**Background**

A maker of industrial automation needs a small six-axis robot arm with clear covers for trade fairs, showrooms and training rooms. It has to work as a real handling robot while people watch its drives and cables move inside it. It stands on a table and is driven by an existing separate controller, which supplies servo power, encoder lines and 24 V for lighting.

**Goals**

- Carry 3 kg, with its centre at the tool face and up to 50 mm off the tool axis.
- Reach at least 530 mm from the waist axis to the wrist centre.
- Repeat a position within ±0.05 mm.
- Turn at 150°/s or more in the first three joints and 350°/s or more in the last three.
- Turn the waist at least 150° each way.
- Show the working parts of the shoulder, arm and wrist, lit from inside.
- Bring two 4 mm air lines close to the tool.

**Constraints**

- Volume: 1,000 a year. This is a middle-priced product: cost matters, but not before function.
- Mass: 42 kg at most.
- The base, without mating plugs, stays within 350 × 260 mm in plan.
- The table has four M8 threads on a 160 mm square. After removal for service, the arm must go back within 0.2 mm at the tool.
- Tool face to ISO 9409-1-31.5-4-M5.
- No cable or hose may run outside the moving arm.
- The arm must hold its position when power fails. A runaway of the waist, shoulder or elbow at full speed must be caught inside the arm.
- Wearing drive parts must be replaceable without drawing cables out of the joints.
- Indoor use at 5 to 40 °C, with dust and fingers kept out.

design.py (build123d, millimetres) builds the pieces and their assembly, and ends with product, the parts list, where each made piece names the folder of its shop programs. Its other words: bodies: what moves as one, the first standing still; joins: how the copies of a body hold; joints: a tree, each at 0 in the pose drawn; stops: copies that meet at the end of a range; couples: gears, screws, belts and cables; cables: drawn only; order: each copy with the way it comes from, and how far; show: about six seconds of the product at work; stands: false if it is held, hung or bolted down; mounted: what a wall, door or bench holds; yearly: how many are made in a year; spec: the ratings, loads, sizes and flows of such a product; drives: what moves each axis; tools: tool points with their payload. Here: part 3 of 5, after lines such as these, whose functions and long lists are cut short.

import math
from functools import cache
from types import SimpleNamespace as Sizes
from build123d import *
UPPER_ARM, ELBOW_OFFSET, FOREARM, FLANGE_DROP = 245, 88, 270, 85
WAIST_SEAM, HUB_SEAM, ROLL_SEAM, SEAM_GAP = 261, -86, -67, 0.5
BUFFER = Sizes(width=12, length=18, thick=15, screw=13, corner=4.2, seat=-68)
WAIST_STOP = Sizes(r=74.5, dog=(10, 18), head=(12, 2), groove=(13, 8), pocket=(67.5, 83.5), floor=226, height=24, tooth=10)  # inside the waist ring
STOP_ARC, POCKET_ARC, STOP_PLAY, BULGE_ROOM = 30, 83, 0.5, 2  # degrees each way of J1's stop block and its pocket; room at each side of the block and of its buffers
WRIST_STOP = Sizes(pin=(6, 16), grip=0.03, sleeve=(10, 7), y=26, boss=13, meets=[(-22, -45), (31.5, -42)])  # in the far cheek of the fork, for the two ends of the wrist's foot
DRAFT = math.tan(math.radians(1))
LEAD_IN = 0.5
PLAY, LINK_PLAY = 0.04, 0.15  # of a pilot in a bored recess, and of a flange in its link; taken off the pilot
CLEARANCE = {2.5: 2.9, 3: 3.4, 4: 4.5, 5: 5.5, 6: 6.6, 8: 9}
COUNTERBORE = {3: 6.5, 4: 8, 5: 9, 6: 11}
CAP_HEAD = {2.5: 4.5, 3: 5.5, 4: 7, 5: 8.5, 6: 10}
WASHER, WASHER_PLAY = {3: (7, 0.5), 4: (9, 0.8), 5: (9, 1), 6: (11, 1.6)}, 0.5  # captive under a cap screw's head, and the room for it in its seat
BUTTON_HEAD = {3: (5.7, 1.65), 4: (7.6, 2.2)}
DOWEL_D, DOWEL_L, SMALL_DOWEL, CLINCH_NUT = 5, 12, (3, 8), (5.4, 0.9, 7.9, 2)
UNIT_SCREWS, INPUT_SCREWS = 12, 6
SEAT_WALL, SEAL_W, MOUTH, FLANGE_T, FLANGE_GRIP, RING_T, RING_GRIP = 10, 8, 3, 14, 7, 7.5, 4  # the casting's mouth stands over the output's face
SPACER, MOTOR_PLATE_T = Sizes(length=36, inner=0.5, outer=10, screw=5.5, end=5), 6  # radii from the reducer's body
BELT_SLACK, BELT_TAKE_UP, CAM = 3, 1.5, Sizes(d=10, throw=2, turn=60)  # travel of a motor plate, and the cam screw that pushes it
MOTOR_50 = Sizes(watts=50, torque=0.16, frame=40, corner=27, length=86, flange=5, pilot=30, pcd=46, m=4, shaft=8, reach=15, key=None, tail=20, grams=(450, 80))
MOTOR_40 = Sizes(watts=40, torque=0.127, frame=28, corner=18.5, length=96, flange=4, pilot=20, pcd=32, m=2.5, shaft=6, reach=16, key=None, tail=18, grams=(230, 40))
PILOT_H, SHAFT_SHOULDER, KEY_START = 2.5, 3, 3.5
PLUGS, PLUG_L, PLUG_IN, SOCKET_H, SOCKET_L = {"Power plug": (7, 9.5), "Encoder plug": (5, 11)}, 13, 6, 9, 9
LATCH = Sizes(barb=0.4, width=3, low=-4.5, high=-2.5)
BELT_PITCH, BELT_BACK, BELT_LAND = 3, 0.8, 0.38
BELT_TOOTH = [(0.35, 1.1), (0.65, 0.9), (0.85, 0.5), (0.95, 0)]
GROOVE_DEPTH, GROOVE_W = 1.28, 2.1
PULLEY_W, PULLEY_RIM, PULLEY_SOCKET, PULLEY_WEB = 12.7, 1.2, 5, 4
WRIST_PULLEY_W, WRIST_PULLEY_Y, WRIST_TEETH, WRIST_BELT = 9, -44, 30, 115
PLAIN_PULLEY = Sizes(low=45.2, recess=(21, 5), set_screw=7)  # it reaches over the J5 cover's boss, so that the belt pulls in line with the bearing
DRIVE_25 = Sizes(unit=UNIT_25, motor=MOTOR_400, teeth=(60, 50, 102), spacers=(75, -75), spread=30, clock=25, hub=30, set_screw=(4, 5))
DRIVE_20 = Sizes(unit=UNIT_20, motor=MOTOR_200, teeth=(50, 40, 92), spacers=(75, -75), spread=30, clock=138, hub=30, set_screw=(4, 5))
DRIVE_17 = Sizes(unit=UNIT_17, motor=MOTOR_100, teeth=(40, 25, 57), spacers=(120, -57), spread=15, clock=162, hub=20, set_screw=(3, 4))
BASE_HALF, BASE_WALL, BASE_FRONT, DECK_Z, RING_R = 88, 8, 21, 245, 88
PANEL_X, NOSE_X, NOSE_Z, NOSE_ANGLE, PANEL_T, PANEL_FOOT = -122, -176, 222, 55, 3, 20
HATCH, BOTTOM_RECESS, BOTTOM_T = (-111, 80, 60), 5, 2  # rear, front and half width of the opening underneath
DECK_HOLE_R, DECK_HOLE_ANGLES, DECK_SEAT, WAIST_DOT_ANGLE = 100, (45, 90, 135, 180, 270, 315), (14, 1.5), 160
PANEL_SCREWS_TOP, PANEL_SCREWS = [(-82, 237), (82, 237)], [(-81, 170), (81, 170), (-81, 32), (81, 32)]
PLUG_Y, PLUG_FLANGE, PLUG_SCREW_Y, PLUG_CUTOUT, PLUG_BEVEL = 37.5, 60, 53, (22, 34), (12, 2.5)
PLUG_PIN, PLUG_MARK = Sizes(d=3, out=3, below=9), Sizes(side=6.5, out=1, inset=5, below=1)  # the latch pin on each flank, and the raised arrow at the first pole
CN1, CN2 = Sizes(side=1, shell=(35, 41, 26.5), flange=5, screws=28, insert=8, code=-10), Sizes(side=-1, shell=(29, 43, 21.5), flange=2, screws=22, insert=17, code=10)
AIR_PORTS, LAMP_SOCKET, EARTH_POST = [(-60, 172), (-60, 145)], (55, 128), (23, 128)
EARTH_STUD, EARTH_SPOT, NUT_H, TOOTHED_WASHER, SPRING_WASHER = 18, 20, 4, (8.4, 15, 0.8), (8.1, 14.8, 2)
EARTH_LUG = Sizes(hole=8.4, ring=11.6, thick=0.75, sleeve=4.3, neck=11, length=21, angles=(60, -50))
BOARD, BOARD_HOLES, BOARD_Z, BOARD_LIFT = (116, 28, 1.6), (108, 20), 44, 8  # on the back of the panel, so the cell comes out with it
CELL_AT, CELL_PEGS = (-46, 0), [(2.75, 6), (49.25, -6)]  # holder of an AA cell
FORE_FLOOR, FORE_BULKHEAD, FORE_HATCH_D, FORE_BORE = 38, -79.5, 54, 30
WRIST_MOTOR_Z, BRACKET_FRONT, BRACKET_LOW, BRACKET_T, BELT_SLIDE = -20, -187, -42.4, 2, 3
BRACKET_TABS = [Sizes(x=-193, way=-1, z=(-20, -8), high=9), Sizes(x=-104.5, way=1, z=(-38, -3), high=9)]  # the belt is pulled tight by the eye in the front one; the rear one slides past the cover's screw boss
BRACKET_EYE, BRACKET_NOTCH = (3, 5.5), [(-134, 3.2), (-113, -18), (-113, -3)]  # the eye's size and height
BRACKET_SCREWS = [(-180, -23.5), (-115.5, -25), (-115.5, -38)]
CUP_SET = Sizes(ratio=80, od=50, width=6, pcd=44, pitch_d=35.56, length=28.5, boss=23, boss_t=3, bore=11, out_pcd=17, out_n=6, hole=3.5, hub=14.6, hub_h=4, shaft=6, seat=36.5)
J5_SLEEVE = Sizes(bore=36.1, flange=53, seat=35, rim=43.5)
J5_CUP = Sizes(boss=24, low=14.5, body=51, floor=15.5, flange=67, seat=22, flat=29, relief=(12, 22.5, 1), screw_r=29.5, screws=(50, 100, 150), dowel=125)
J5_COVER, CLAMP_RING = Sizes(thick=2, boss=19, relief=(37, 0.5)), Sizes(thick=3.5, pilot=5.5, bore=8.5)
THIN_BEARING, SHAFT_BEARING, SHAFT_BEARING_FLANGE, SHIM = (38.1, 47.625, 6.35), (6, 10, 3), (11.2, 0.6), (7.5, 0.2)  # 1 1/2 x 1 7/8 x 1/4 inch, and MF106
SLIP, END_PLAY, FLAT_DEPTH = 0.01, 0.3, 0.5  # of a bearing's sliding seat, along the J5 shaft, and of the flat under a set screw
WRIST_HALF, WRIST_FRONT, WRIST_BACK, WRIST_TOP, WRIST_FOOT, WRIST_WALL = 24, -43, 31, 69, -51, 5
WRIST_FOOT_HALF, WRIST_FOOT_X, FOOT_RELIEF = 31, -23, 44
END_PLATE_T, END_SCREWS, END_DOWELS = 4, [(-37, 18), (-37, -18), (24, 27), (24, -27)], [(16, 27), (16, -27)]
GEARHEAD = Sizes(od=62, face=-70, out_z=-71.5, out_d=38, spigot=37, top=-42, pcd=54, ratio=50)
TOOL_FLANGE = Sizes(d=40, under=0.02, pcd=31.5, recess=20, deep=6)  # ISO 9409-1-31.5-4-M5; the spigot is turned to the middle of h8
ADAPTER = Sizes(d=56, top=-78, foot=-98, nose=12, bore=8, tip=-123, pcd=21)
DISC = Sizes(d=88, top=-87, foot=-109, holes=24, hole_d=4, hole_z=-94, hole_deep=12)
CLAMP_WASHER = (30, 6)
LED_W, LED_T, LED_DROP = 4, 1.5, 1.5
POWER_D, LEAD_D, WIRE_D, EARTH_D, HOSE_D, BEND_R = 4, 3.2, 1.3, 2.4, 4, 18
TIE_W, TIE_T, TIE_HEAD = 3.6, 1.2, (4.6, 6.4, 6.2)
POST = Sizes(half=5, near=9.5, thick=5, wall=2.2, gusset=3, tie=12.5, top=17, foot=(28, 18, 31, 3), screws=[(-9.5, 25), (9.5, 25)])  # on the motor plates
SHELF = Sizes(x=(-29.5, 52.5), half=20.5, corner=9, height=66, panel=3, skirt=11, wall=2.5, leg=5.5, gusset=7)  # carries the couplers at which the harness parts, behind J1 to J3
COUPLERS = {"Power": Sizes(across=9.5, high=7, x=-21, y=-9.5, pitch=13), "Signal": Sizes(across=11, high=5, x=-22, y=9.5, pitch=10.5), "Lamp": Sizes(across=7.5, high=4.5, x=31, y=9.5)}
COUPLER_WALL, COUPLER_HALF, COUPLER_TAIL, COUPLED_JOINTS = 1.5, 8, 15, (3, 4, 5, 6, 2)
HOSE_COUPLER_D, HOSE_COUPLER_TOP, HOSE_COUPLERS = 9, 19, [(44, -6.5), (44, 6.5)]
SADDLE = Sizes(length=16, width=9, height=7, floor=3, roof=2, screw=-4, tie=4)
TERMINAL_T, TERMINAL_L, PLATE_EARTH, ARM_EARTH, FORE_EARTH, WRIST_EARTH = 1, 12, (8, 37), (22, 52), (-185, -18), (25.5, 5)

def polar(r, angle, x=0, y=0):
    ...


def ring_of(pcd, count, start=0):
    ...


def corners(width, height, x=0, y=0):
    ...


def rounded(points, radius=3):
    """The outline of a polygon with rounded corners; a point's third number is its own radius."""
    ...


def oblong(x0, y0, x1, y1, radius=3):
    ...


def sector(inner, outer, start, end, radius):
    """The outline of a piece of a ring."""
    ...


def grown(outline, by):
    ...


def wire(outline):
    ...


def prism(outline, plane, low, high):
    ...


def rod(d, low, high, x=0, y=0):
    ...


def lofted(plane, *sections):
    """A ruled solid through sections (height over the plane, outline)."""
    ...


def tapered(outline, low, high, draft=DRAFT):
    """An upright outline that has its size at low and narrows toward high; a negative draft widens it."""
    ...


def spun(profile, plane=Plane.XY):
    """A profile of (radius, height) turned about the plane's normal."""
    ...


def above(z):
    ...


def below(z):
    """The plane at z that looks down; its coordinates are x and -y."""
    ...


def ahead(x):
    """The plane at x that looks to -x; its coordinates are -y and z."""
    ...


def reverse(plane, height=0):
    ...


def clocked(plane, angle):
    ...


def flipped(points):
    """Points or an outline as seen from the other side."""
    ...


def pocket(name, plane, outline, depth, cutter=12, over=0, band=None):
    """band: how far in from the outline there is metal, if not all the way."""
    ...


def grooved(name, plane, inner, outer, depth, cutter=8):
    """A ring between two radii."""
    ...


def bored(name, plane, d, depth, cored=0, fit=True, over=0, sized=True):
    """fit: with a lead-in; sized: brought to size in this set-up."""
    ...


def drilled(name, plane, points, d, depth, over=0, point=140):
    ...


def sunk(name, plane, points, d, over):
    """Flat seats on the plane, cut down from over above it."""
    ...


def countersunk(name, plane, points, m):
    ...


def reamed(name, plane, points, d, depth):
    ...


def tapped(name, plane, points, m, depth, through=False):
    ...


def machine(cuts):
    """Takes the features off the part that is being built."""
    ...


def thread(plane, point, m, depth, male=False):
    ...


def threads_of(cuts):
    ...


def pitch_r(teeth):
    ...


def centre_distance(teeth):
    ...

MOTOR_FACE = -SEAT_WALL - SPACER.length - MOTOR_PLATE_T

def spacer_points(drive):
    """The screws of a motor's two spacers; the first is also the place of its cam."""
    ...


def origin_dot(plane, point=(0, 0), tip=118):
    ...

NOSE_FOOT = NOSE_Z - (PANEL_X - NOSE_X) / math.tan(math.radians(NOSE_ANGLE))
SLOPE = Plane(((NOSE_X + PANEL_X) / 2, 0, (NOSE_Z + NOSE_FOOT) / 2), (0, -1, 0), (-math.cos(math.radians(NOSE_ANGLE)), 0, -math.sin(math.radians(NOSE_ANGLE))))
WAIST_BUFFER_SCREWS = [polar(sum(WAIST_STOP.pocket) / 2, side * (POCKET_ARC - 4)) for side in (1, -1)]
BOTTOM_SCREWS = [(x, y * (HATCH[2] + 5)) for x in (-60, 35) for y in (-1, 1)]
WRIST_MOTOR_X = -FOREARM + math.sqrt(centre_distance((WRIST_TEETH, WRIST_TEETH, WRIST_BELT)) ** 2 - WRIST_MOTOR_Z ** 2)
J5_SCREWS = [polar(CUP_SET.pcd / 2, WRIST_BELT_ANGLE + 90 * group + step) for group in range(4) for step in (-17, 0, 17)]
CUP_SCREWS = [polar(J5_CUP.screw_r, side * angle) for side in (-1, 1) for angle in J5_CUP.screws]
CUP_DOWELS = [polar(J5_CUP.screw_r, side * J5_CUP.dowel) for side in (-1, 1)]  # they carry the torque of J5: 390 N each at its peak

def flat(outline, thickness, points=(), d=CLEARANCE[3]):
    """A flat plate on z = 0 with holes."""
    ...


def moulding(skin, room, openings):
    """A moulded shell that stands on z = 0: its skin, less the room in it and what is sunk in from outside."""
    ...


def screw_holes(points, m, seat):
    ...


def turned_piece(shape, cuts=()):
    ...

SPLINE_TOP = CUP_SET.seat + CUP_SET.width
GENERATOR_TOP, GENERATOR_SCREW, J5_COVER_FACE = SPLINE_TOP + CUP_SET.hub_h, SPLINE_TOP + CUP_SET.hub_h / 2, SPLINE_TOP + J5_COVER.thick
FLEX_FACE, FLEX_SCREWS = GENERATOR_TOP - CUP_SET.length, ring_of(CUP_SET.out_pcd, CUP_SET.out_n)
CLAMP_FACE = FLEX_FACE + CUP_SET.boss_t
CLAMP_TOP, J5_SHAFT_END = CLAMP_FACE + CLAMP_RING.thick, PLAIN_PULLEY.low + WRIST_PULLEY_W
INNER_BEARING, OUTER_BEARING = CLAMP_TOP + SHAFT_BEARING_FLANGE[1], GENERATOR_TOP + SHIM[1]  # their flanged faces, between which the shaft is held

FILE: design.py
J5_COVER_STEP, J5_COVER_TOP = OUTER_BEARING + SHAFT_BEARING_FLANGE[1], OUTER_BEARING + SHAFT_BEARING[2]

J5_SLEEVE_SHAPE = Sizes(outside=[(THIN_BEARING[0] - SLIP, FLEX_FACE, J5_SLEEVE.seat), (J5_SLEEVE.flange, J5_SLEEVE.seat, J5_SLEEVE.rim)],
                        inside=[(J5_SLEEVE.bore, FLEX_FACE, CUP_SET.seat), (CUP_SET.od, CUP_SET.seat, J5_SLEEVE.rim)], lead=0.3)
J5_SLEEVE_CUTS = [drilled("Screws", above(CUP_SET.seat), J5_SCREWS, CLEARANCE[3], CUP_SET.seat - J5_SLEEVE.seat + 0.5)]
J5_CUP_SHAPE = Sizes(outside=[(J5_CUP.boss, J5_CUP.low, J5_CUP.floor), (J5_CUP.body - PLAY, J5_CUP.floor, J5_CUP.seat), (J5_CUP.flange, J5_CUP.seat, WRIST_HALF)],
                     inside=[(CUP_SET.bore - 1, J5_CUP.low, FLEX_FACE), (THIN_BEARING[1] - SLIP, FLEX_FACE, WRIST_HALF)], lead=0.3)
J5_CUP_CUTS = [grooved("Room for the diaphragm and the bearing's inner ring", above(FLEX_FACE), *J5_CUP.relief),
               reamed("Pilot of the clamp ring", above(FLEX_FACE), [(0, 0)], CUP_SET.bore, FLEX_FACE - J5_CUP.low + 0.5),
               tapped("Flexspline screws", above(FLEX_FACE), FLEX_SCREWS, 3, FLEX_FACE - J5_CUP.low, through=True),
               drilled("Screws", above(WRIST_HALF), CUP_SCREWS, CLEARANCE[3], WRIST_HALF - J5_CUP.seat + 0.5),
               countersunk("Screws", above(WRIST_HALF), CUP_SCREWS, 3),
               reamed("Dowels", above(WRIST_HALF), CUP_DOWELS, SMALL_DOWEL[0], WRIST_HALF - J5_CUP.seat + 0.5),
               pocket("Flat at the wrist's back", above(WRIST_HALF), oblong(J5_CUP.flat, -24, J5_CUP.flat + 10, 24, 4.5), WRIST_HALF - J5_CUP.seat + 0.3, 8)]
CLAMP_RING_SHAPE = Sizes(outside=[(CUP_SET.bore - SLIP, CLAMP_FACE - CLAMP_RING.pilot, CLAMP_FACE), (CUP_SET.boss, CLAMP_FACE, CLAMP_TOP)],
                         inside=[(CLAMP_RING.bore, CLAMP_FACE - CLAMP_RING.pilot, CLAMP_TOP - SHAFT_BEARING[2]), (SHAFT_BEARING[1] - SLIP, CLAMP_TOP - SHAFT_BEARING[2], CLAMP_TOP)], lead=0.3, parted=-1)
CLAMP_RING_CUTS = [drilled("Screws", above(CLAMP_TOP), FLEX_SCREWS, CLEARANCE[3], CLAMP_RING.thick + 0.5)]
J5_COVER_SHAPE = Sizes(outside=[(CUP_SET.od - SLIP, SPLINE_TOP, J5_COVER_FACE), (J5_COVER.boss, J5_COVER_FACE, J5_COVER_TOP)],
                       inside=[(J5_COVER.relief[0], SPLINE_TOP, SPLINE_TOP + J5_COVER.relief[1]), (CUP_SET.hub + 1, SPLINE_TOP + J5_COVER.relief[1], J5_COVER_STEP),
                               (SHAFT_BEARING[1] - SLIP, J5_COVER_STEP, J5_COVER_TOP)], lead=0.3, parted=1)
J5_COVER_CUTS = [drilled("Screws", above(J5_COVER_FACE), J5_SCREWS, CLEARANCE[3], J5_COVER.thick + 0.5)]
J5_SHAFT_SHAPE = Sizes(outside=[(CUP_SET.shaft - SLIP, INNER_BEARING - SHAFT_BEARING[2], INNER_BEARING + END_PLAY), (SHIM[0], INNER_BEARING + END_PLAY, CUP_SET.seat),
                                (CUP_SET.shaft - SLIP, CUP_SET.seat, J5_SHAFT_END)], inside=[], lead=0.3, parted=-1)
J5_SHAFT_CUTS = [pocket("Flat for a set screw", Plane.YZ.offset(CUP_SET.shaft / 2), oblong(-5, z - 1.9, 5, z + 1.9, 1.6), FLAT_DEPTH, 3)
                 for z in (GENERATOR_SCREW, PLAIN_PULLEY.low + PLAIN_PULLEY.set_screw + 0.2)]


def make_j5_sleeve():
    """It centres the circular spline and the cover in the fork, and reaches into the wrist as the journal of its near bearing."""
    return turned_piece(J5_SLEEVE_SHAPE, J5_SLEEVE_CUTS)


def make_j5_cup():
    """Sunk in the wrist's side, it holds the near bearing and takes the flexspline's torque; with the sealed bearings it keeps the grease in."""
    return turned_piece(J5_CUP_SHAPE, J5_CUP_CUTS)


def make_clamp_ring():
    """It centres and clamps the flexspline in the J5 cup, and holds the shaft's inner bearing."""
    return turned_piece(CLAMP_RING_SHAPE, CLAMP_RING_CUTS)


def make_j5_cover():
    return turned_piece(J5_COVER_SHAPE, J5_COVER_CUTS)


def make_j5_shaft():
    return turned_piece(J5_SHAFT_SHAPE, J5_SHAFT_CUTS)


FLANGE_PILOT, FLANGE_SCREW_SEAT, ADAPTER_SCREW_SEAT = (16, 1.5), GEARHEAD.out_z - 6, -FLANGE_DROP - 5
TOOL_SCREWS, TOOL_DOWEL = ring_of(TOOL_FLANGE.pcd, 4, 45), [(TOOL_FLANGE.pcd / 2, 0)]
FLANGE_SCREWS = [polar(TOOL_FLANGE.pcd / 2, angle + side * 16) for angle in (90, 180, 270) for side in (-1, 1)]
DISC_SCREWS = ring_of(ADAPTER.pcd, 4)
TOOL_FLANGE_SHAPE = Sizes(outside=[(TOOL_FLANGE.d - TOOL_FLANGE.under, -FLANGE_DROP, GEARHEAD.out_z), (FLANGE_PILOT[0] - PLAY, GEARHEAD.out_z, GEARHEAD.out_z + FLANGE_PILOT[1])],
                          inside=[(TOOL_FLANGE.recess, -FLANGE_DROP, TOOL_FLANGE.deep - FLANGE_DROP), (10, TOOL_FLANGE.deep - FLANGE_DROP, GEARHEAD.out_z + FLANGE_PILOT[1])], lead=0.3)
TOOL_FLANGE_CUTS = [sunk("Screw seats", below(FLANGE_SCREW_SEAT), FLANGE_SCREWS, 6, FLANGE_DROP + FLANGE_SCREW_SEAT),
                    drilled("Screws", below(FLANGE_SCREW_SEAT), FLANGE_SCREWS, CLEARANCE[3], 6.5),
                    tapped("Tool screws, ISO 9409", below(-FLANGE_DROP), TOOL_SCREWS, 5, 8),
                    reamed("Tool dowel, ISO 9409", below(-FLANGE_DROP), TOOL_DOWEL, DOWEL_D, 7)]
TOOL_MARK = [origin_dot(reverse(ahead(TOOL_FLANGE.d / 2)), (0, -GEARHEAD.out_z + 2.5))]  # at J6's origin it stands under the dot on the end plate
ADAPTER_SHAPE = Sizes(outside=[(ADAPTER.nose, ADAPTER.tip, ADAPTER.foot), (ADAPTER.d - 0.1, ADAPTER.foot, ADAPTER.top)],
                      inside=[(ADAPTER.bore, ADAPTER.tip, -FLANGE_DROP), (TOOL_FLANGE.d, -FLANGE_DROP, ADAPTER.top)], lead=LEAD_IN)
ADAPTER_CUTS = [sunk("Screw seats", below(ADAPTER_SCREW_SEAT), TOOL_SCREWS, COUNTERBORE[5], ADAPTER_SCREW_SEAT - ADAPTER.foot),
                drilled("Screws", above(-FLANGE_DROP), TOOL_SCREWS, CLEARANCE[5], 5.5),
                tapped("Disc screws", above(-FLANGE_DROP), DISC_SCREWS, 4, -FLANGE_DROP - ADAPTER.foot, through=True),
                reamed("Dowel", above(-FLANGE_DROP), TOOL_DOWEL, DOWEL_D, 6)]
DISC_SHAPE = Sizes(outside=[(DISC.d, DISC.foot, DISC.top)], inside=[(ADAPTER.nose + 1, DISC.foot, ADAPTER.foot), (ADAPTER.d, ADAPTER.foot, DISC.top)], lead=LEAD_IN)
DISC_CUTS = [drilled("Screws", below(DISC.foot), DISC_SCREWS, CLEARANCE[4], ADAPTER.foot - DISC.foot + 0.5)]
DISC_RIM_HOLES = [drilled("Rim hole", Plane((x, y, DISC.hole_z), z_dir=(x, y, 0)), [(0, 0)], DISC.hole_d, DISC.hole_deep, point=118) for x, y in ring_of(DISC.d, DISC.holes, 7.5)]
WASHER_SHAPE = Sizes(outside=[(CLAMP_WASHER[0], 0, CLAMP_WASHER[1])], inside=[(ADAPTER.nose + 1, 0, CLAMP_WASHER[1])], lead=LEAD_IN)
WASHER_CUTS = [drilled("Screws", above(CLAMP_WASHER[1]), DISC_SCREWS, CLEARANCE[4], CLAMP_WASHER[1] + 0.5)]


def make_tool_flange():
    return turned_piece(TOOL_FLANGE_SHAPE, TOOL_FLANGE_CUTS + TOOL_MARK)


def make_tool_adapter():
    return turned_piece(ADAPTER_SHAPE, ADAPTER_CUTS)


def make_tool_disc():
    return turned_piece(DISC_SHAPE, DISC_CUTS + DISC_RIM_HOLES)


def make_clamp_washer():
    return turned_piece(WASHER_SHAPE, WASHER_CUTS)


# ======== Plates

def motor_screws(motor):
    return ring_of(motor.pcd, 4 if motor.frame == 60 else 2, 45)


BRACKET_FOOT_SCREWS, PLATE_EARTHS = flipped(POST.screws), [(PLATE_EARTH[0], side * PLATE_EARTH[1]) for side in (-1, 1)]


def motor_plate_cuts(drive):
    top = above(MOTOR_PLATE_T)
    face = clocked(Plane((centre_distance(drive.teeth), 0, MOTOR_PLATE_T)), drive.clock)
    small = [("Post screws", POST.screws, 3)] + [("Bracket screws", BRACKET_FOOT_SCREWS, 3), ("Earth screws", PLATE_EARTHS, 4)] * (drive is not DRIVE_17)
    return [tapped("Motor screws", face, motor_screws(drive.motor), drive.motor.m, MOTOR_PLATE_T, through=True),
            *[tapped(name, top, points, m, MOTOR_PLATE_T, through=True) for name, points, m in small]]


def motor_plate(drive):
    """A motor plate: it slides on its spacers, pushed by a cam to tension the belt, and its gate lets it off the harness."""
    motor, centre, ear = drive.motor, centre_distance(drive.teeth), 7
    (cam_x, cam_y), *slots = [(x + (BELT_SLACK - BELT_TAKE_UP) / 2, y) for x, y in spacer_points(drive)]
    ears = sorted([(cam_x + ear, cam_y), *slots], key=lambda point: math.atan2(point[1], point[0]))
    with BuildPart() as plate:
        with BuildSketch():
            add(Face(wire([(x, y, ear) for x, y in ears])))
            with Locations((centre / 2, 0)):
                Rectangle(centre, motor.frame - 8)
            RectangleRounded(POST.foot[0] + 4, 2 * POST.foot[2], 6)
            with Locations((centre, 0)):
                RectangleRounded(motor.frame, motor.frame, motor.frame / 10, rotation=drive.clock)
                Circle(motor.pilot / 2 + 0.1, mode=Mode.SUBTRACT)
            with Locations((BELT_SLACK - 2 - 30, 0)):
                SlotCenterToCenter(60, drive.unit.bore + 3, mode=Mode.SUBTRACT)
            with Locations(*slots):
                SlotCenterToCenter(BELT_SLACK + BELT_TAKE_UP, CLEARANCE[4], mode=Mode.SUBTRACT)
            with Locations((polar(CAM.throw, CAM.turn, *spacer_points(drive)[0])[0] + CAM.d / 2, cam_y)):  # the edge that the cam pushes
                RectangleRounded(30, CAM.d + 2 * CAM.throw + 2, 2, align=(Align.MAX, Align.CENTER), mode=Mode.SUBTRACT)
        extrude(amount=MOTOR_PLATE_T)
        machine(motor_plate_cuts(drive))
    return plate.part


def make_motor_plate_25():
    return motor_plate(DRIVE_25)


def make_motor_plate_20():
    return motor_plate(DRIVE_20)


def make_motor_plate_17():
    return motor_plate(DRIVE_17)


def spacer_outline(drive):
    body = drive.unit.body / 2
    half = drive.spread + math.degrees(SPACER.end / (body + SPACER.screw))
    return sector(body + SPACER.inner, body + SPACER.outer, -half, half, 3.5)


def spacer_cuts(drive):
    holes = [polar(drive.unit.body / 2 + SPACER.screw, side * drive.spread) for side in (-1, 1)]
    return [tapped("Plate screws", above(SPACER.length), holes, 4, 12), tapped("Seat screws", below(0), holes, 4, 12)]


def motor_spacer(drive):
    """One of the two blocks that carry a motor plate beside the belt."""
    with BuildPart() as spacer:
        add(flat(spacer_outline(drive), SPACER.length))
        machine(spacer_cuts(drive))
    return spacer.part


def make_motor_spacer_25():
    return motor_spacer(DRIVE_25)


def make_motor_spacer_20():
    return motor_spacer(DRIVE_20)


def make_motor_spacer_17():
    return motor_spacer(DRIVE_17)


BRACKET_NUTS = [(WRIST_MOTOR_X - y, WRIST_MOTOR_Z + x) for x, y in motor_screws(MOTOR_50)]


def bracket_flat(reaches):
    """The J5 motor's bracket in the flat, with each tab reaching so far past the start of its bend; x and y are the forearm's x and z."""
    front, rear = BRACKET_TABS
    low, high, root = BRACKET_LOW, BRACKET_NOTCH[0][1], rear.x - 2.5 * BRACKET_T
    ahead_x, behind_x = (tab.x + tab.way * (reach - 2 * BRACKET_T) for tab, reach in zip(BRACKET_TABS, reaches))
    outline = [(BRACKET_FRONT, low, 6), (root, low), (root, rear.z[0], 0.5), (behind_x, rear.z[0]), (behind_x, rear.z[1]), (*BRACKET_NOTCH[2], 0.5), (*BRACKET_NOTCH[1], 1.5), (*BRACKET_NOTCH[0], 4), (BRACKET_FRONT, high, 6),
               (BRACKET_FRONT, front.z[1]), (ahead_x, front.z[1]), (ahead_x, front.z[0]), (BRACKET_FRONT, front.z[0])]
    with BuildSketch() as blank:
        Polygon(*[point[:2] for point in outline], align=None)
        for point in outline:
            if len(point) > 2:
                fillet(blank.vertices().sort_by_distance(point[:2])[0], point[2])
        with Locations((WRIST_MOTOR_X, WRIST_MOTOR_Z)):
            Circle(MOTOR_50.pilot / 2 + 0.1, mode=Mode.SUBTRACT)
        with Locations(*BRACKET_NUTS):
            Circle(CLINCH_NUT[0] / 2, mode=Mode.SUBTRACT)
        with Locations(*BRACKET_SCREWS):
            SlotCenterToCenter(BELT_SLIDE, CLEARANCE[4], mode=Mode.SUBTRACT)
    return blank.sketch


BRACKET_CUTS = [drilled("Eye", ahead(BRACKET_TABS[0].x), [(-sum(BRACKET_TABS[0].z) / 2, BRACKET_EYE[1])], BRACKET_EYE[0], BRACKET_T + 0.5)]


def make_motor_bracket():
    t = BRACKET_T
    with BuildPart() as bracket:
        extrude(bracket_flat((0, 0)), amount=t)
        for tab in BRACKET_TABS:
            x, inner, root = tab.x, tab.x - tab.way * t, tab.x - tab.way * 2.5 * t
            with BuildSketch(Plane.XZ.offset(-tab.z[1])) as section:
                Polygon(*[(root, 0), (x, 0), (x, tab.high), (inner, tab.high), (inner, t), (root, t)][::tab.way], align=None)
                fillet(section.vertices().sort_by_distance((x, 0))[0], 2 * t)
                fillet(section.vertices().sort_by_distance((inner, t))[0], t)
            extrude(amount=tab.z[1] - tab.z[0])
        machine(BRACKET_CUTS)
    return bracket.part


def make_bottom_plate():
    return flat(oblong(HATCH[0] - 3.5, -HATCH[2] - 10.5, HATCH[1] + 5.5, HATCH[2] + 10.5, 30), BOTTOM_T, BOTTOM_SCREWS, CLEARANCE[4])


def make_battery_board():
    with BuildPart() as board:
        add(flat(rounded(corners(*BOARD[:2]), 2), BOARD[2], corners(*BOARD_HOLES), 3.2))
        with Locations(*[(CELL_AT[0] + x, CELL_AT[1] + y) for x, y in CELL_PEGS]):  # pegs of the AA holder
            Hole(1.32)
    return board.part


PANEL_TOP, PANEL_HALF = DECK_Z - 0.5, BASE_HALF
PANEL_FACE, NOSE_FACE = ahead(PANEL_X), ahead(NOSE_X)
LAMP_AT, EARTH_AT, AIR_AT = (-LAMP_SOCKET[0], LAMP_SOCKET[1]), (-EARTH_POST[0], EARTH_POST[1]), [(-y, z) for y, z in AIR_PORTS]
LAMP_D, LAMP_BORE, LAMP_PCD, FITTING_HOLE = 38, 18, 30, 8.3
LAMP_SCREWS = [polar(LAMP_PCD / 2, angle, *LAMP_AT) for angle in (90, 210, 330)]
BOARD_POINTS, BOARD_SEAT = corners(*BOARD_HOLES, 0, BOARD_Z), Plane((PANEL_X + PANEL_T, 0, BOARD_Z), (0, 1, 0), (1, 0, 0))
PLUG_POINTS = [point for kind in (CN1, CN2) for point in corners(kind.screws, PLUG_SCREW_Y, -kind.side * PLUG_Y)]
PANEL_CUTS = [tapped("Connector screws", SLOPE, PLUG_POINTS, 3, PANEL_T, through=True), tapped("Socket screws", PANEL_FACE, LAMP_SCREWS, 3, PANEL_T, through=True),
              drilled("Top screws", NOSE_FACE, PANEL_SCREWS_TOP, CLEARANCE[4], PANEL_T + 1)]
PANEL_HOLES = [(PANEL_SCREWS, CLEARANCE[4]), ([*AIR_AT, EARTH_AT], FITTING_HOLE), ([LAMP_AT], LAMP_BORE + 0.4), (BOARD_POINTS, CLEARANCE[3])]


def make_connector_panel():
    t, shift = PANEL_T, PANEL_T * math.tan(math.radians(NOSE_ANGLE / 2))
    bends = [((NOSE_X, NOSE_Z), 2 * t), ((PANEL_X, NOSE_FOOT), t), ((PANEL_X + t, NOSE_FOOT + shift), 2 * t), ((NOSE_X + t, NOSE_Z + shift), t)]
    with BuildPart() as panel:
        with BuildSketch(Plane.XZ) as side:
            Polygon((NOSE_X, PANEL_TOP), bends[0][0], bends[1][0], (PANEL_X, PANEL_FOOT), (PANEL_X + t, PANEL_FOOT), bends[2][0], bends[3][0], (NOSE_X + t, PANEL_TOP), align=None)
            for corner, radius in bends:
                fillet(side.vertices().sort_by_distance(corner)[0], radius)
        extrude(amount=PANEL_HALF, both=True)
        with BuildSketch(SLOPE):
            with Locations((-PLUG_Y, 0), (PLUG_Y, 0)):
                RectangleRounded(*PLUG_CUTOUT, 2)
        extrude(amount=-t, mode=Mode.SUBTRACT)
        machine([drilled("Holes", PANEL_FACE, points, d, t + 1) for points, d in PANEL_HOLES] + PANEL_CUTS)
    return panel.part


END_PLATE_OUTLINE = rounded([(WRIST_FRONT, 1 - WRIST_HALF, 4), (WRIST_FOOT_X - 6, 1 - WRIST_HALF, 6), (WRIST_FOOT_X + 2, -WRIST_FOOT_HALF), (WRIST_BACK, -WRIST_FOOT_HALF),
                             (WRIST_BACK, WRIST_FOOT_HALF), (WRIST_FOOT_X + 2, WRIST_FOOT_HALF), (WRIST_FOOT_X - 6, WRIST_HALF - 1, 6), (WRIST_FRONT, WRIST_HALF - 1, 4)])
GEARHEAD_SCREWS, END_PLATE_MARK = ring_of(GEARHEAD.pcd, 6, 15), [origin_dot(reverse(ahead(WRIST_BACK)), (0, -END_PLATE_T / 2))]
END_PLATE_CUTS = [bored("Gearhead pilot H7", above(END_PLATE_T), GEARHEAD.spigot, END_PLATE_T + 0.5),
                  drilled("Screws", above(END_PLATE_T), END_SCREWS + GEARHEAD_SCREWS, CLEARANCE[3], END_PLATE_T + 0.5),
                  reamed("Dowels", above(END_PLATE_T), END_DOWELS, SMALL_DOWEL[0], END_PLATE_T + 0.5),
                  countersunk("Gearhead screws", above(END_PLATE_T), GEARHEAD_SCREWS, 3)]


def make_end_plate():
    with BuildPart() as plate:
        add(flat(END_PLATE_OUTLINE, END_PLATE_T))
        machine(END_PLATE_CUTS + END_PLATE_MARK)
    return plate.part


BUFFER_OUTLINE = rounded([(-BUFFER.width / 2, -BUFFER.length, BUFFER.corner), (BUFFER.width / 2, -BUFFER.length, BUFFER.corner), (BUFFER.width / 2, 0), (-BUFFER.width / 2, 0)], 0.5)

def make_buffer():
    """Its face lies on y = 0."""
    return flat(BUFFER_OUTLINE, BUFFER.thick, [(0, -BUFFER.screw)], CLEARANCE[4])


WAIST_BUFFER_OUTLINE = sector(WAIST_STOP.pocket[0] + BULGE_ROOM, WAIST_STOP.pocket[1] - BULGE_ROOM, STOP_ARC, POCKET_ARC, 4.5)
STOP_OUTLINE, STOP_H = sector(WAIST_STOP.pocket[0] + STOP_PLAY, WAIST_STOP.pocket[1] - STOP_PLAY, -STOP_ARC, STOP_ARC, 1.5), WAIST_SEAM - WAIST_STOP.floor
BESIDE_TOOTH = oblong(52, WAIST_STOP.tooth / 2, 92, 48, 8.5)
STOP_CUTS = [pocket("Beside the tooth", above(STOP_H), outline, STOP_H - WAIST_STOP.height, 16) for outline in (BESIDE_TOOTH, flipped(BESIDE_TOOTH))]


def make_waist_buffer():
    """It is curved about J1; the second is the first turned over."""
    return flat(WAIST_BUFFER_OUTLINE, WAIST_STOP.height, WAIST_BUFFER_SCREWS[:1], CLEARANCE[5])


def make_stop_block():
    """J1's stop. It slides in its curved pocket between two buffers, under the J1 flange, whose dog meets its tooth at 172 degrees either way."""
    with BuildPart() as stop:
        add(flat(STOP_OUTLINE, STOP_H))
        machine(STOP_CUTS)
    return stop.part


def harness_post_form():
    """The post is a channel, open at its back; it has its size under the tie."""
    (width, inner, outer, thick), lean, back = POST.foot, 1.5 * DRAFT, POST.near + POST.thick
    spread = lean * (POST.tie - TIE_W / 2)
    with BuildPart() as skin:
        add(flat(oblong(-width / 2, inner, width / 2, outer), thick))
        add(tapered(grown(oblong(-POST.half, POST.near, POST.half, back, 0.8), spread), 0, POST.top, lean))
        add(lofted(Plane.XY, *[(z, oblong(-half, POST.near + 1, half, y, 0.8)) for z, half, y in ((0, POST.half - 0.1, inner + 2), (thick, POST.half - 0.2, back + POST.gusset), (thick + 2 * POST.gusset, POST.half - 0.4, back - 0.5))]))
        inside = POST.half - POST.wall
        add(tapered(oblong(-inside, POST.near + POST.wall, inside, outer, 0.8), thick, POST.top + 1, -lean), mode=Mode.SUBTRACT)
    return skin.part, None, screw_holes(POST.screws, 3, thick)


def make_harness_post():
    """It stands on a motor plate and reaches over the tube's end to the bundle, which is tied to it."""
    return moulding(*harness_post_form())


# The kind and place of each lead's coupler; a motor's leads are named by joint and kind, 0 for power and brake and 1 for the encoder
COUPLER_PLACES = {(joint, k): (kind, COUPLERS[kind].x + slot * COUPLERS[kind].pitch, COUPLERS[kind].y)
                  for k, kind in enumerate(("Power", "Signal")) for slot, joint in enumerate(COUPLED_JOINTS)} | {"lamp": ("Lamp", COUPLERS["Lamp"].x, COUPLERS["Lamp"].y)}


def socket_size(kind):
    return COUPLERS[kind].across + 2 * COUPLER_WALL, COUPLERS[kind].high + 2 * COUPLER_WALL


def coupler_bracket_form():
    """A drafted hood whose walls are cut away to a skirt and two ribbed legs; one foot lies on the harness post's."""
    (width, _, outer, thick), (x0, x1), top, under = POST.foot, SHELF.x, SHELF.height, SHELF.height - SHELF.skirt
    nose = [(x1 - SHELF.corner, SHELF.half), (x1, SHELF.half - SHELF.corner)]
    plan = rounded([(x0, -SHELF.half), *[(x, -y) for x, y in nose], *nose[::-1], (x0, SHELF.half)], 3.5)
    hood, leg, knee = tapered(plan, top, 0, -DRAFT), SHELF.leg, SHELF.leg + 1.5 * DRAFT * under
    with BuildPart() as skin:
        add(hood)
        for side, lift in ((-1, 0), (1, thick)):
            add(tapered(rounded(corners(width, outer - SHELF.half + 4, 0, side * (outer + SHELF.half - 4) / 2)), 0, lift + thick))
            ribs = [(lift + thick - 1, SHELF.wall + 0.6, outer - 1), (top - 2, SHELF.wall - 1, SHELF.half + 0.8)]
            add(lofted(Plane.XY, *[(z, rounded(corners(wide, y - SHELF.half + 1, 0, side * (y + SHELF.half - 1) / 2), 0.5)) for z, wide, y in ribs]))
    with BuildPart() as room:
        add(tapered(grown(plan, -SHELF.wall), top - SHELF.panel, -1, -DRAFT))
        for side in (-1, 1):
            with BuildSketch(Plane.XZ):
                Polygon(*[(side * x, z) for x, z in ((leg, -1), (70, -1), (70, under), (knee + SHELF.gusset, under), (knee, under - SHELF.gusset))][::side], align=None)
            add(extrude(amount=outer, both=True, mode=Mode.PRIVATE) & hood)
        add(block(width + 2, outer, -1, thick, 0, outer / 2 + 1))
    openings = screw_holes(BRACKET_FOOT_SCREWS, 3, thick) + [rod(CLEARANCE[3], thick, 2 * thick + 1, *point) for point in POST.screws]
    openings += [block(socket_size(kind)[1] + 0.3, socket_size(kind)[0] + 0.2, top - SHELF.panel, top + 1, x, y) for kind, x, y in COUPLER_PLACES.values()]
    return skin.part, room.part, openings + [rod(HOSE_COUPLER_D + 0.3, top - SHELF.panel, top + 1, *point) for point in HOSE_COUPLERS]


def make_coupler_bracket():
    """A bridge over the bundle. The couplers snap into its shelf; 60 N on the farthest gives under 30 MPa in skirt and legs."""
    return moulding(*coupler_bracket_form())


# ======== Bought parts

def hexagon(flats, low, high):
    return Solid.extrude(Face(Wire.make_polygon([(*point, low) for point in ring_of(flats / math.cos(math.pi / 6), 6)])), (0, 0, high - low))


def block(width, height, low, high, x=0, y=0):
    return Solid.make_box(width, height, high - low, Plane((x - width / 2, y - height / 2, low)))


def assembled(solids, hollows=()):
    with BuildPart() as part:
        add(solids)
        for hollow in hollows:
            add(hollow, mode=Mode.SUBTRACT)
    return part.part


def make_screw(kind, m, length):
    """Cap (ISO4762), button (ISO7380), countersunk (ISO10642), set (ISO4026) and tapping screws."""
    r = m / 2
    shank = [(0, -length), (r - 0.3, -length), (r, 0.3 - length)]
    if kind == "ISO4762":
        head, top = [(r, 0), (CAP_HEAD[m] / 2, 0), (CAP_HEAD[m] / 2, 0.9 * m), (CAP_HEAD[m] / 2 - 0.1 * m, m)], m
    elif kind == "ISO10642":
        head, top = [(r, -0.62 * m), (1.12 * m, 0)], 0
    elif kind == "ISO4026":
        head, top = [(r, 0)], 0
    elif kind == "TAPPING":
        shank, head, top = [(0, -length), (0.3, -length), (r, 0.8 * m - length)], [(r, 0), (2.75, 0), (2.75, 1.4), (1.8, 2.4)], 2.4
    else:
        d, top = BUTTON_HEAD[round(m)]
        head = [(r, 0), (d / 2, 0), (d / 2, 0.15 * top), (0.42 * d, 0.55 * top), (0.25 * d, top)]
    key = m * (0.8 if kind == "ISO4762" else 0.5 if kind == "ISO4026" else 0.64)
    return assembled([spun([*shank, *head, (0, top)])], [hexagon(key, top - 0.4 * m, top + 1)])


def make_nut():
    return assembled([hexagon(13, 0, NUT_H)], [rod(8, 0, NUT_H)])


def make_clinch_nut():
    shank, depth, body, height = CLINCH_NUT
    return assembled([rod(shank, -depth, 0), rod(body, 0, height)], [rod(4, -depth, height)])


def make_dowel(d=DOWEL_D, length=DOWEL_L):
    return assembled([spun([(0, 0), (0.42 * d, 0), (d / 2, 0.12 * d), (d / 2, length - 0.12 * d), (0.42 * d, length), (0, length)])])


def make_dog():
    """Its head lies between the J1 flange and the shoulder, so it can leave neither way."""
    return assembled([make_dowel(*WAIST_STOP.dog), rod(WAIST_STOP.head[0], 0, WAIST_STOP.head[1])])


def make_washer_screw(m, length):
    d, thick = WASHER[m]
    return assembled([Pos(0, 0, thick) * make_screw("ISO4762", m, length), rod(d, 0, thick)])


def make_washer(bore, d, thick):
    return assembled([rod(d, 0, thick)], [rod(bore, 0, thick)])


def make_cam_screw():
    return assembled([rod(4, -8, 0), rod(CAM.d, 0, MOTOR_PLATE_T, CAM.throw)], [hexagon(3, MOTOR_PLATE_T - 3, MOTOR_PLATE_T)])


def make_deck_cap():
    d, deep = DECK_SEAT
    return assembled([rod(8, -6, 0), spun([(0, 0), (d / 2 - 0.2, 0), (d / 2 - 0.2, deep + 0.5), (d / 4, deep + 1.3), (0, deep + 1.5)])])


def make_stop_sleeve():
    d, length = WRIST_STOP.sleeve
    return assembled([rod(d, 0, length)], [rod(WRIST_STOP.pin[0] + WRIST_STOP.grip, 0, length)])


def make_board_pillar():
    return assembled([hexagon(5.5, 0, BOARD_LIFT)], [rod(3, 0, BOARD_LIFT)])


def input_end(unit):
    return unit.out_z + 1 - unit.length


def make_reducer_housing(unit):
    return assembled([spun([(0, -unit.depth), (unit.body / 2 - 0.8, -unit.depth), (unit.body / 2, 0.8 - unit.depth), (unit.body / 2, 0), (unit.od / 2, 0), (unit.od / 2, unit.flange),
                            (unit.body / 2, unit.flange), (unit.body / 2, unit.out_z - 1.8), (unit.body / 2 - 0.8, unit.out_z - 1), (0, unit.out_z - 1)])],
                     [[rod(unit.m + 0.5, -1, unit.flange + 1, *point) for point in ring_of(unit.pcd, UNIT_SCREWS)], rod(unit.out_d + 0.9, 2, 30), rod(unit.shaft + 0.9, -40, 30)])


def make_reducer_output(unit):
    return assembled([rod(unit.out_d, 2.3, unit.out_z)],
                     [[rod(unit.out_m, unit.out_z - 1.5 * unit.out_m, unit.out_z, *point) for point in ring_of(unit.out_pcd, unit.out_n)],
                      rod(unit.shaft + 5, unit.out_z - 1, 30), rod(unit.shaft + 0.9, 0, 30)])


def make_reducer_input(unit):
    low = input_end(unit)
    return assembled([rod(unit.shaft, low, unit.out_z + 1), rod(unit.in_d, low, -unit.depth - 0.4)],
                     [[rod(3, low, low + 4.5, *point) for point in ring_of(unit.in_pcd, INPUT_SCREWS)], rod(unit.bore, -40, 30)])


def make_seal(unit):
    """As fitted; as sold its case is 0.4 over its bore and its lip 1.5 under its track."""
    lip, case = unit.seal[0] / 2, unit.seal[1] / 2
    return assembled([spun([(case, 0), (case, SEAL_W - 0.5), (lip + 1, SEAL_W - 0.5), (lip, SEAL_W - 1.2), (lip + 0.8, 5.3), (lip, 3.8), (lip + 1.5, 2), (lip + 2.5, 2),
                            (lip + 2.5, SEAL_W - 2.5), (case - 1.5, SEAL_W - 2.5), (case - 1.5, 0)])])


def socket_places(motor):
    """The mouths of the power socket and the encoder socket, which look along the motor to its flange."""
    return [Pos(motor.frame / 2 + SOCKET_H / 2, side * (width / 2 + 1.2), motor.tail + SOCKET_L - motor.length) for side, (_, width) in zip((-1, 1), PLUGS.values())]


def make_motor_case(motor):
    head, back = CAP_HEAD[motor.m], motor.tail - motor.length
    mouths = [place.position for place in socket_places(motor)]
    with BuildPart() as case:
        with BuildSketch():
            Rectangle(motor.frame, motor.frame)
            Circle(motor.corner, mode=Mode.INTERSECT)
            with Locations(*motor_screws(motor)):
                Circle(CLEARANCE[motor.m] / 2, mode=Mode.SUBTRACT)
        extrude(amount=-motor.flange)
        with BuildSketch(above(-motor.flange)):  # stator and brake
            Rectangle(motor.frame, motor.frame)
            Circle(motor.pcd / 2 + 1, mode=Mode.INTERSECT)
            with Locations(*ring_of(motor.pcd, 4, 45)):
                Circle(head / 2 + 0.5, mode=Mode.SUBTRACT)
        extrude(amount=back + motor.flange)
        tail = motor.pcd / 2 - head / 2 - 1.5
        add(spun([(0, -motor.length), (tail - 2, -motor.length), (tail, 2 - motor.length), (tail, back), (0, back)]))  # encoder
        add(rod(motor.pilot, 0, PILOT_H))
        for mouth, (height, width) in zip(mouths, PLUGS.values()):
            add(block(SOCKET_H + 0.5, width + 2, back, mouth.Z, mouth.X - 0.25, mouth.Y))
            add(block(height, width, mouth.Z - PLUG_IN, mouth.Z, mouth.X, mouth.Y), mode=Mode.SUBTRACT)
            add(block(height, LATCH.width + 0.4, mouth.Z + LATCH.low - 0.2, mouth.Z + LATCH.high, mouth.X + 3, mouth.Y), mode=Mode.SUBTRACT)
        add([rod(motor.shaft + 0.2, 4 - motor.length, 5), rod(motor.frame / 2 + 0.6, -0.5 * motor.length - 0.3, -motor.flange - 4.7)], mode=Mode.SUBTRACT)
        if motor.key:
            add(rod(motor.shaft + 3.4, -0.3, 5), mode=Mode.SUBTRACT)
    return case.part


def shaft_flat(motor):
    return block(4, motor.shaft, PILOT_H + 1, motor.reach + 1, motor.shaft / 2 - FLAT_DEPTH + 2)


def make_key(motor):
    """A parallel key with round ends, in its shaft's coordinates."""
    key, r = motor.key, motor.key.width / 2
    return assembled([prism([(0, KEY_START + r, r), (0, KEY_START + key.length - r, r)], Plane.YZ, motor.shaft / 2 - key.sunk, motor.shaft / 2 - key.sunk + key.width)])


def make_motor_rotor(motor):
    shaft = [rod(motor.shaft, 4.3 - motor.length, motor.reach), rod(motor.frame / 2, -0.5 * motor.length, -motor.flange - 5)]
    centre_hole = spun([(0, motor.reach - 3), (0.2 * motor.shaft, motor.reach - 2.5), (0.2 * motor.shaft, motor.reach - 1), (0.3 * motor.shaft, motor.reach), (0, motor.reach)])
    return assembled([*shaft, rod(motor.shaft + 3, 0, SHAFT_SHOULDER)], [make_key(motor)]) if motor.key else assembled(shaft, [shaft_flat(motor), centre_hole])


def barb(side, low, high):
    """A latch on the face x = side, whose ramp rises from low to high."""
    inward = side - math.copysign(1, side)
    points = [(inward, low), (side, low), (side + math.copysign(LATCH.barb, side), high), (inward, high)]
    return Solid.extrude(Face(Wire.make_polygon([(x, -LATCH.width / 2, z) for x, z in points])), (0, LATCH.width, 0))


def keyed(across, high):
    return rounded([(-across / 2, -high / 2), (across / 2, -high / 2), (across / 2, high / 2, 2), (-across / 2, high / 2)], 0.3)


def make_plug(height, width):
    """A keyed plug with its latch; z = 0 at its socket's mouth."""
    return assembled([barb(height / 2, LATCH.low, LATCH.high), prism(keyed(height, width), Plane.XY, -PLUG_IN, PLUG_L - PLUG_IN)])


def make_coupler_socket(kind):
    """z = 0 on the shelf; its barbs hold under the shelf's panel."""
    (across, high), plug, half, under = socket_size(kind), COUPLERS[kind], COUPLER_HALF, -SHELF.panel - 0.1
    return assembled([block(across, high, -half, half), block(across + 3, high + 1, 0, 2), *[barb(side * across / 2, under - 2, under) for side in (-1, 1)]],
                     [prism(keyed(plug.across, plug.high), Plane.XY, -half, -2), block(LATCH.width + 0.4, 4, 1.5 - half, 4 - half, 0, 1 - high / 2)])


def make_coupler_plug(kind):
    plug = COUPLERS[kind]
    return assembled([prism(keyed(plug.across, plug.high), Plane.XY, -COUPLER_TAIL, -2), Rot(0, 0, -90) * barb(plug.high / 2, 3.8 - COUPLER_HALF, 1.6 - COUPLER_HALF)])


def make_hose_coupler():
    r, under, top = HOSE_COUPLER_D / 2, -SHELF.panel - 0.1, HOSE_COUPLER_TOP
    return assembled([spun([(0, -COUPLER_TAIL), (r, -COUPLER_TAIL), (r, under - 2), (r + 0.5, under), (r, under), (r, 0), (r + 1, 0), (r + 1, 2), (r, 2), (r, top), (0, top)])],
                     [rod(HOSE_D, -COUPLER_TAIL, 12 - COUPLER_TAIL), rod(HOSE_D, top - 12, top), rod(HOSE_D - 1.5, -COUPLER_TAIL, top)])


def toothed(teeth, width, phase, flanged=True):
    """A pulley's rim from z = 0 up, with a groove at the angle phase."""
    tip = pitch_r(teeth) - BELT_LAND
    half, root = GROOVE_W / 2, tip - GROOVE_DEPTH
    groove = [(math.sqrt(tip ** 2 - half ** 2), -half), (root + 0.25, -0.85), (root, 0), (root + 0.25, 0.85), (math.sqrt(tip ** 2 - half ** 2), half)]
    rim = PULLEY_RIM * flanged
    points = [(*polar(math.hypot(x, y), phase + 360 * k / teeth + math.degrees(math.atan2(y, x))), rim) for k in range(teeth) for x, y in groove]
    return [Solid.extrude(Face(Wire.make_polygon(points)), (0, 0, width - 2 * rim)), *[rod(2 * tip + 4, low, low + rim) for low in (0, width - rim) if flanged]]


def belt_point(teeth, s, h):
    """The point s along the belt, clockwise from the top of the first pulley, and h outside its pitch line."""
    r1, r2, centre = pitch_r(teeth[0]), pitch_r(teeth[1]), centre_distance(teeth)
    lean = math.asin((r1 - r2) / centre)
    run, wrap = centre * math.cos(lean), r2 * (math.pi - 2 * lean)
    if s < run:
        return (r1 + h) * math.sin(lean) + s * math.cos(lean), (r1 + h) * math.cos(lean) - s * math.sin(lean)
    if s < run + wrap:
        return polar(r2 + h, math.degrees(math.pi / 2 - lean - (s - run) / r2), centre)
    s -= run + wrap
    if s < run:
        return centre + (r2 + h) * math.sin(lean) - s * math.cos(lean), -(r2 + h) * math.cos(lean) - s * math.sin(lean)
    return polar(r1 + h, math.degrees(lean - math.pi / 2 - (s - run) / r1))


def mesh_angle(teeth, pulley):
    """Where a tooth of the belt lies on the first (0) or second (1) pulley."""
    spots = [belt_point(teeth, (k + 0.5) * BELT_PITCH, 0) for k in range(teeth[2])]
    x, y = (min, max)[pulley](spots)
    return math.degrees(math.atan2(y, x - pulley * centre_distance(teeth))) % (360 / teeth[pulley])


def make_belt(teeth, width):
    tooth = [(-u, h) for u, h in BELT_TOOTH[::-1]] + BELT_TOOTH
    inside = [(*belt_point(teeth, (k + 0.5) * BELT_PITCH + u, 0.03 - BELT_LAND - h), -width / 2) for k in range(teeth[2]) for u, h in tooth]
    back = [(0, 0, pitch_r(teeth[0]) + BELT_BACK), (centre_distance(teeth), 0, pitch_r(teeth[1]) + BELT_BACK)]
    return assembled([Solid.extrude(Face(above(-width / 2) * wire(back), [Wire.make_polygon(inside)]), (0, 0, width))])


def make_input_pulley(drive):
    """The pulley on a hollow reducer, in its coordinates."""
    unit, end = drive.unit, input_end(drive.unit)
    low = end + PULLEY_SOCKET - PULLEY_W
    return assembled([Pos(0, 0, low) * solid for solid in toothed(drive.teeth[0], PULLEY_W, mesh_angle(drive.teeth, 0))],
                     [rod(unit.in_d + PLAY, end, 0), rod(unit.bore, low, 0), rod(unit.in_pcd + 6.5, low, end - PULLEY_WEB),
                      [rod(3.2, low, end, *point) for point in ring_of(unit.in_pcd, INPUT_SCREWS)]])


def set_screw_plane(r, z, angle=0):
    return Plane((*polar(r, angle), z), (*polar(1, angle + 90), 0), (*polar(1, angle), 0))


def set_screw_hole(z, m=4, angle=0):
    return prism([(0, 0, m / 2)], set_screw_plane(0, z, angle), 0, 30)


def pulley_rim(unit):
    """Where the rim of a motor's pulley begins, over the motor's face."""
    return input_end(unit) + PULLEY_SOCKET - PULLEY_W - MOTOR_FACE


def set_screw_z(drive):
    return (SHAFT_SHOULDER + pulley_rim(drive.unit)) / 2 + 0.3


def make_motor_pulley(drive):
    """In the motor's coordinates. It has no flanges, so that it slides into the belt; its hub stands on the shaft's shoulder."""
    motor, rim = drive.motor, pulley_rim(drive.unit)
    return assembled([Pos(0, 0, rim) * toothed(drive.teeth[1], PULLEY_W, 0, False)[0], rod(drive.hub, SHAFT_SHOULDER, rim)],
                     [rod(motor.shaft, 0, 40), block(motor.shaft / 2 + motor.key.hub, motor.key.width, 0, 40, motor.shaft / 4 + motor.key.hub / 2),
                      *[set_screw_hole(set_screw_z(drive), drive.set_screw[0], angle) for angle in (0, 90)]])


def make_wrist_pulley():
    groove = rod(20, WRIST_PULLEY_W - 0.8, 20) - rod(12, 0, 21)
    return assembled(toothed(WRIST_TEETH, WRIST_PULLEY_W, 0), [rod(MOTOR_50.shaft, -1, 20), set_screw_hole(WRIST_PULLEY_W / 2), groove])


def make_plain_wrist_pulley():
    recess, deep = PLAIN_PULLEY.recess
    return assembled(toothed(WRIST_TEETH, WRIST_PULLEY_W, 0, False), [rod(CUP_SET.shaft, -1, 20), rod(recess, -1, deep), set_screw_hole(PLAIN_PULLEY.set_screw, 2.5)])


def make_circular_spline():
    return assembled([rod(CUP_SET.od, CUP_SET.seat, SPLINE_TOP)], [rod(CUP_SET.pitch_d + 0.07, 0, SPLINE_TOP), [rod(CUP_SET.hole, 0, SPLINE_TOP, *point) for point in J5_SCREWS]])


def make_flexspline():
    r, boss, bore, wall = CUP_SET.pitch_d / 2 - 0.13, CUP_SET.boss / 2, CUP_SET.bore / 2, 0.4
    outside = [(bore, FLEX_FACE), (boss, FLEX_FACE), (boss, FLEX_FACE + wall / 2), (r - 4 * wall, FLEX_FACE + wall / 2), (r - wall / 2, FLEX_FACE + 4 * wall),
               (r - wall / 2, CUP_SET.seat - wall), (r, CUP_SET.seat), (r, SPLINE_TOP)]
    inside = [(r - 1.5 * wall, SPLINE_TOP), (r - 1.5 * wall, FLEX_FACE + 4.5 * wall), (r - 4.5 * wall, FLEX_FACE + 1.5 * wall), (boss, FLEX_FACE + 1.5 * wall), (boss, CLAMP_FACE), (bore, CLAMP_FACE)]
    return assembled([spun(outside + inside)], [[rod(CUP_SET.hole, 0, CLAMP_FACE, *point) for point in FLEX_SCREWS]])


def make_wave_generator():
    return assembled([rod(0.95 * CUP_SET.pitch_d, CUP_SET.seat, SPLINE_TOP - 0.3), rod(CUP_SET.hub, CUP_SET.seat, GENERATOR_TOP)],
                     [rod(CUP_SET.shaft, 0, GENERATOR_TOP), *[set_screw_hole(GENERATOR_SCREW, 3, angle) for angle in (0, -90)]])


GEARHEAD_SEAT, GEARHEAD_SPLIT = WRIST_FOOT - END_PLATE_T, -59
J6_MOTOR = clocked(below(GEARHEAD.top), 180)
J6_SET_SCREW = ahead(0).shift_origin((0, 0, GEARHEAD.top - 6.8))  # on the shaft's flat, through a hole in the gearhead's spigot


def make_gearhead_housing():
    return assembled([rod(GEARHEAD.od, GEARHEAD.face, GEARHEAD_SEAT), rod(GEARHEAD.spigot - PLAY, GEARHEAD_SEAT, GEARHEAD.top)],
                     [rod(GEARHEAD.out_d + 0.6, -80, GEARHEAD_SPLIT), rod(MOTOR_40.pilot + PLAY, -80, 0), prism([(0, 0, CLEARANCE[3] / 2)], J6_SET_SCREW, 0, 30),
                      [rod(3, GEARHEAD_SEAT - 7, GEARHEAD_SEAT, *point) for point in GEARHEAD_SCREWS],
                      [prism([(*point, 1.25)], J6_MOTOR, 0, 6) for point in motor_screws(MOTOR_40)]])


def make_gearhead_output():
    return assembled([rod(GEARHEAD.out_d, GEARHEAD.out_z, GEARHEAD_SPLIT - 0.3)],
                     [rod(FLANGE_PILOT[0], -80, GEARHEAD.out_z + 2), [rod(3, -80, GEARHEAD.out_z + 5.5, *point) for point in FLANGE_SCREWS]])


def make_gearhead_input():
    """The wave generator, with its bore for the motor's shaft."""
    return assembled([rod(MOTOR_40.pilot - 0.4, GEARHEAD_SPLIT, GEARHEAD.top - PILOT_H - 1.2)], [J6_MOTOR * rod(MOTOR_40.shaft, 0, 20), prism([(0, 0, 1.5)], J6_SET_SCREW, 0, 30)])


def make_bearing_ring(sizes, outer, flange=None):
    bore, d, width = sizes
    between = (bore + d) / 2
    if not outer:
        return assembled([rod(between - 0.1, 0, width)], [rod(bore, 0, width)])
    return assembled([rod(d, 0, width), *([rod(flange[0], 0, flange[1])] if flange else [])], [rod(between + 0.1, 0, width)])


def make_connector(kind):
    """A rectangular panel connector with a polarising bevel, a coding rib and a latch pin on each flank; z = 0 on the panel. Its insert unclips to the rear."""
    (width, length, height), pin, mark = kind.shell, PLUG_PIN, PLUG_MARK
    x, y = width / 2, length / 2
    shell = rounded([(-x, -y), (x, -y), (x, y - PLUG_BEVEL[1]), (x - PLUG_BEVEL[0], y), (-x, y)], 2)
    foot, base = height - mark.below, y - mark.inset
    arrow = rounded([(base, foot), (base - 0.87 * mark.side, foot - mark.side / 2), (base, foot - mark.side)], 0.2)
    room = prism(grown(shell, -1.2), Plane.XY, kind.insert, height) - block(6, 3, 0, height, 1 - x, kind.code)
    return assembled([prism(rounded(corners(width, PLUG_FLANGE), 2.5), Plane.XY, 0, kind.flange), prism(shell, Plane.XY, 0, height),
                      prism([(0, height - pin.below, pin.d / 2)], Plane.YZ, -x - pin.out, x + pin.out), prism(arrow, Plane.YZ, x - 1, x + mark.out),
                      prism(rounded(corners(PLUG_CUTOUT[0] - 0.6, PLUG_CUTOUT[1] - 0.6), 2), Plane.XY, -8, 0)],
                     [room, [rod(CLEARANCE[3], 0, kind.flange, *point) for point in corners(kind.screws, PLUG_SCREW_Y)]])


def make_lamp_socket():
    return assembled([spun([(0, -8), (LAMP_BORE / 2, -8), (LAMP_BORE / 2, 0), (LAMP_D / 2, 0), (LAMP_D / 2, 2), (11.5, 2), (11.5, 7), (10, 9), (8.5, 9), (8.5, 6), (0, 7.5)])],
                     [[rod(CLEARANCE[3], 0, 3, *polar(LAMP_PCD / 2, angle)) for angle in (90, 210, 330)]])


def make_earth_post():
    """Its pin of 6 takes an earthing socket to DIN 42801."""
    return assembled([rod(8, -EARTH_STUD, 0), hexagon(13, 0, 3), spun([(0, 3), (5, 3), (3, 4), (3, 13), (2, 14), (0, 14)])])


def make_earth_lug():
    """Its sleeve looks along -x."""
    lug = EARTH_LUG
    return assembled([rod(lug.ring, 0, lug.thick), block(lug.neck + 1, lug.sleeve - 1, 0, lug.thick, -(lug.neck + 1) / 2),
                      prism([(0, lug.thick, lug.sleeve / 2)], Plane.YZ, -lug.length, -lug.neck)], [rod(lug.hole, 0, lug.thick)])


def make_air_elbow():
    port = Plane((0, 0, 13), (0, 1, 0), (-1, 0, 0))
    return assembled([rod(8, -9, 0), hexagon(14, 0, 4), spun([(0, 4), (8, 4), (8, 17), (6, 20), (0, 20)]), prism([(0, 0, 5.5)], port, 0, 15),
                      prism([(0, 0, 1.5)], port, -17, 0), Pos(18, 0, 13) * Solid.make_sphere(3.5)], [prism([(0, 0, 3)], port, 8, 16), rod(HOSE_D, -10, -3)])


def make_air_union():
    return assembled([rod(8, -8, 0), hexagon(12, 0, 4), rod(9, 4, 9)], [rod(HOSE_D, 3, 10), rod(HOSE_D, -9, -2)])


def make_hatch_plug():
    """A blind grommet, whose bead holds behind the wall."""
    r = FORE_HATCH_D / 2
    return assembled([spun([(0, 1.5), (r + 2, 1.5), (r + 2, 0), (r, 0), (r, -6.3), (r + 0.8, -6.3), (r - 0.8, -9), (r - 2.5, -9), (r - 2.5, 0), (0, 0)])])


def make_terminal():
    """A ring terminal; its barrel looks along -x."""
    return assembled([rod(8, 0, TERMINAL_T), block(5, 3, 0, TERMINAL_T, -5), block(5, 3.6, 0, 3.6, 2.5 - TERMINAL_L)], [rod(4.3, 0, TERMINAL_T)])


def make_saddle():
    under = SADDLE.height - SADDLE.roof
    return assembled([block(SADDLE.length, SADDLE.width, 0, SADDLE.height)],
                     [rod(CLEARANCE[3], 0, SADDLE.height, SADDLE.screw), rod(6.2, SADDLE.floor, SADDLE.height, SADDLE.screw), block(TIE_W + 1, SADDLE.width, under - TIE_T - 1, under, SADDLE.tie)])


def make_tie(outline):
    """A cable tie drawn round an outline, with its head on the left of the leftmost circle."""
    x, y, r = min(outline, key=lambda circle: circle[0] - circle[2])
    head = block(*TIE_HEAD[:2], -TIE_HEAD[2] / 2, TIE_HEAD[2] / 2, x - r - TIE_HEAD[0] / 2 - 0.6, y)
    return assembled([prism(grown(outline, TIE_T), Plane.XY, -TIE_W / 2, TIE_W / 2), head], [prism(outline, Plane.XY, -TIE_W, TIE_W)])


def make_led_strip(outline, gap, taper=0):
    """A strip stuck round the inside of an opening, from z = 0 down; gap (x0, y0, x1, y1) lies between its ends."""
    sides = [lofted(Plane.XY, (-LED_W, grown(outline, -inset - taper)), (0, grown(outline, -inset))) for inset in (0, LED_T)]
    return assembled([sides[0]], [sides[1], prism(oblong(*gap, 0.5), Plane.XY, -LED_W - 1, 1)])


# ======== Pieces

WHITE, SMOKED = "#e6e6e0 paint", "#202028 clear"
SHAPES, PIECES = {}, {}


def made(name, make, material, finish, cuts=(), folder=None):
    SHAPES[name] = make
    PIECES[name] = {"folder": folder or name.lower().replace(" ", "_"), "material": material, "finish": finish}
    if threads := threads_of(cuts):
        PIECES[name]["threads"] = threads


def bought(name, make, sold_as, material=None, finish=None, grams=None, **more):
    SHAPES[name] = make
    PIECES[name] = {"bought": sold_as, **{key: value for key, value in (("material", material), ("finish", finish), ("grams", grams)) if value}, **more}


def tapped_in(plane, points, m, depth):
    return [thread(plane, point, m, depth) for point in points]


def bought_washer_screw(name, m, length):
    d, thick = WASHER[m]
    bought(name, lambda: make_washer_screw(m, length), f"socket cap screw M{m} x {length} with captive washer {d} x {thick}", "steel", "nickel",
           threads=[thread(above(0), (0, 0), m, length - thick, True)])
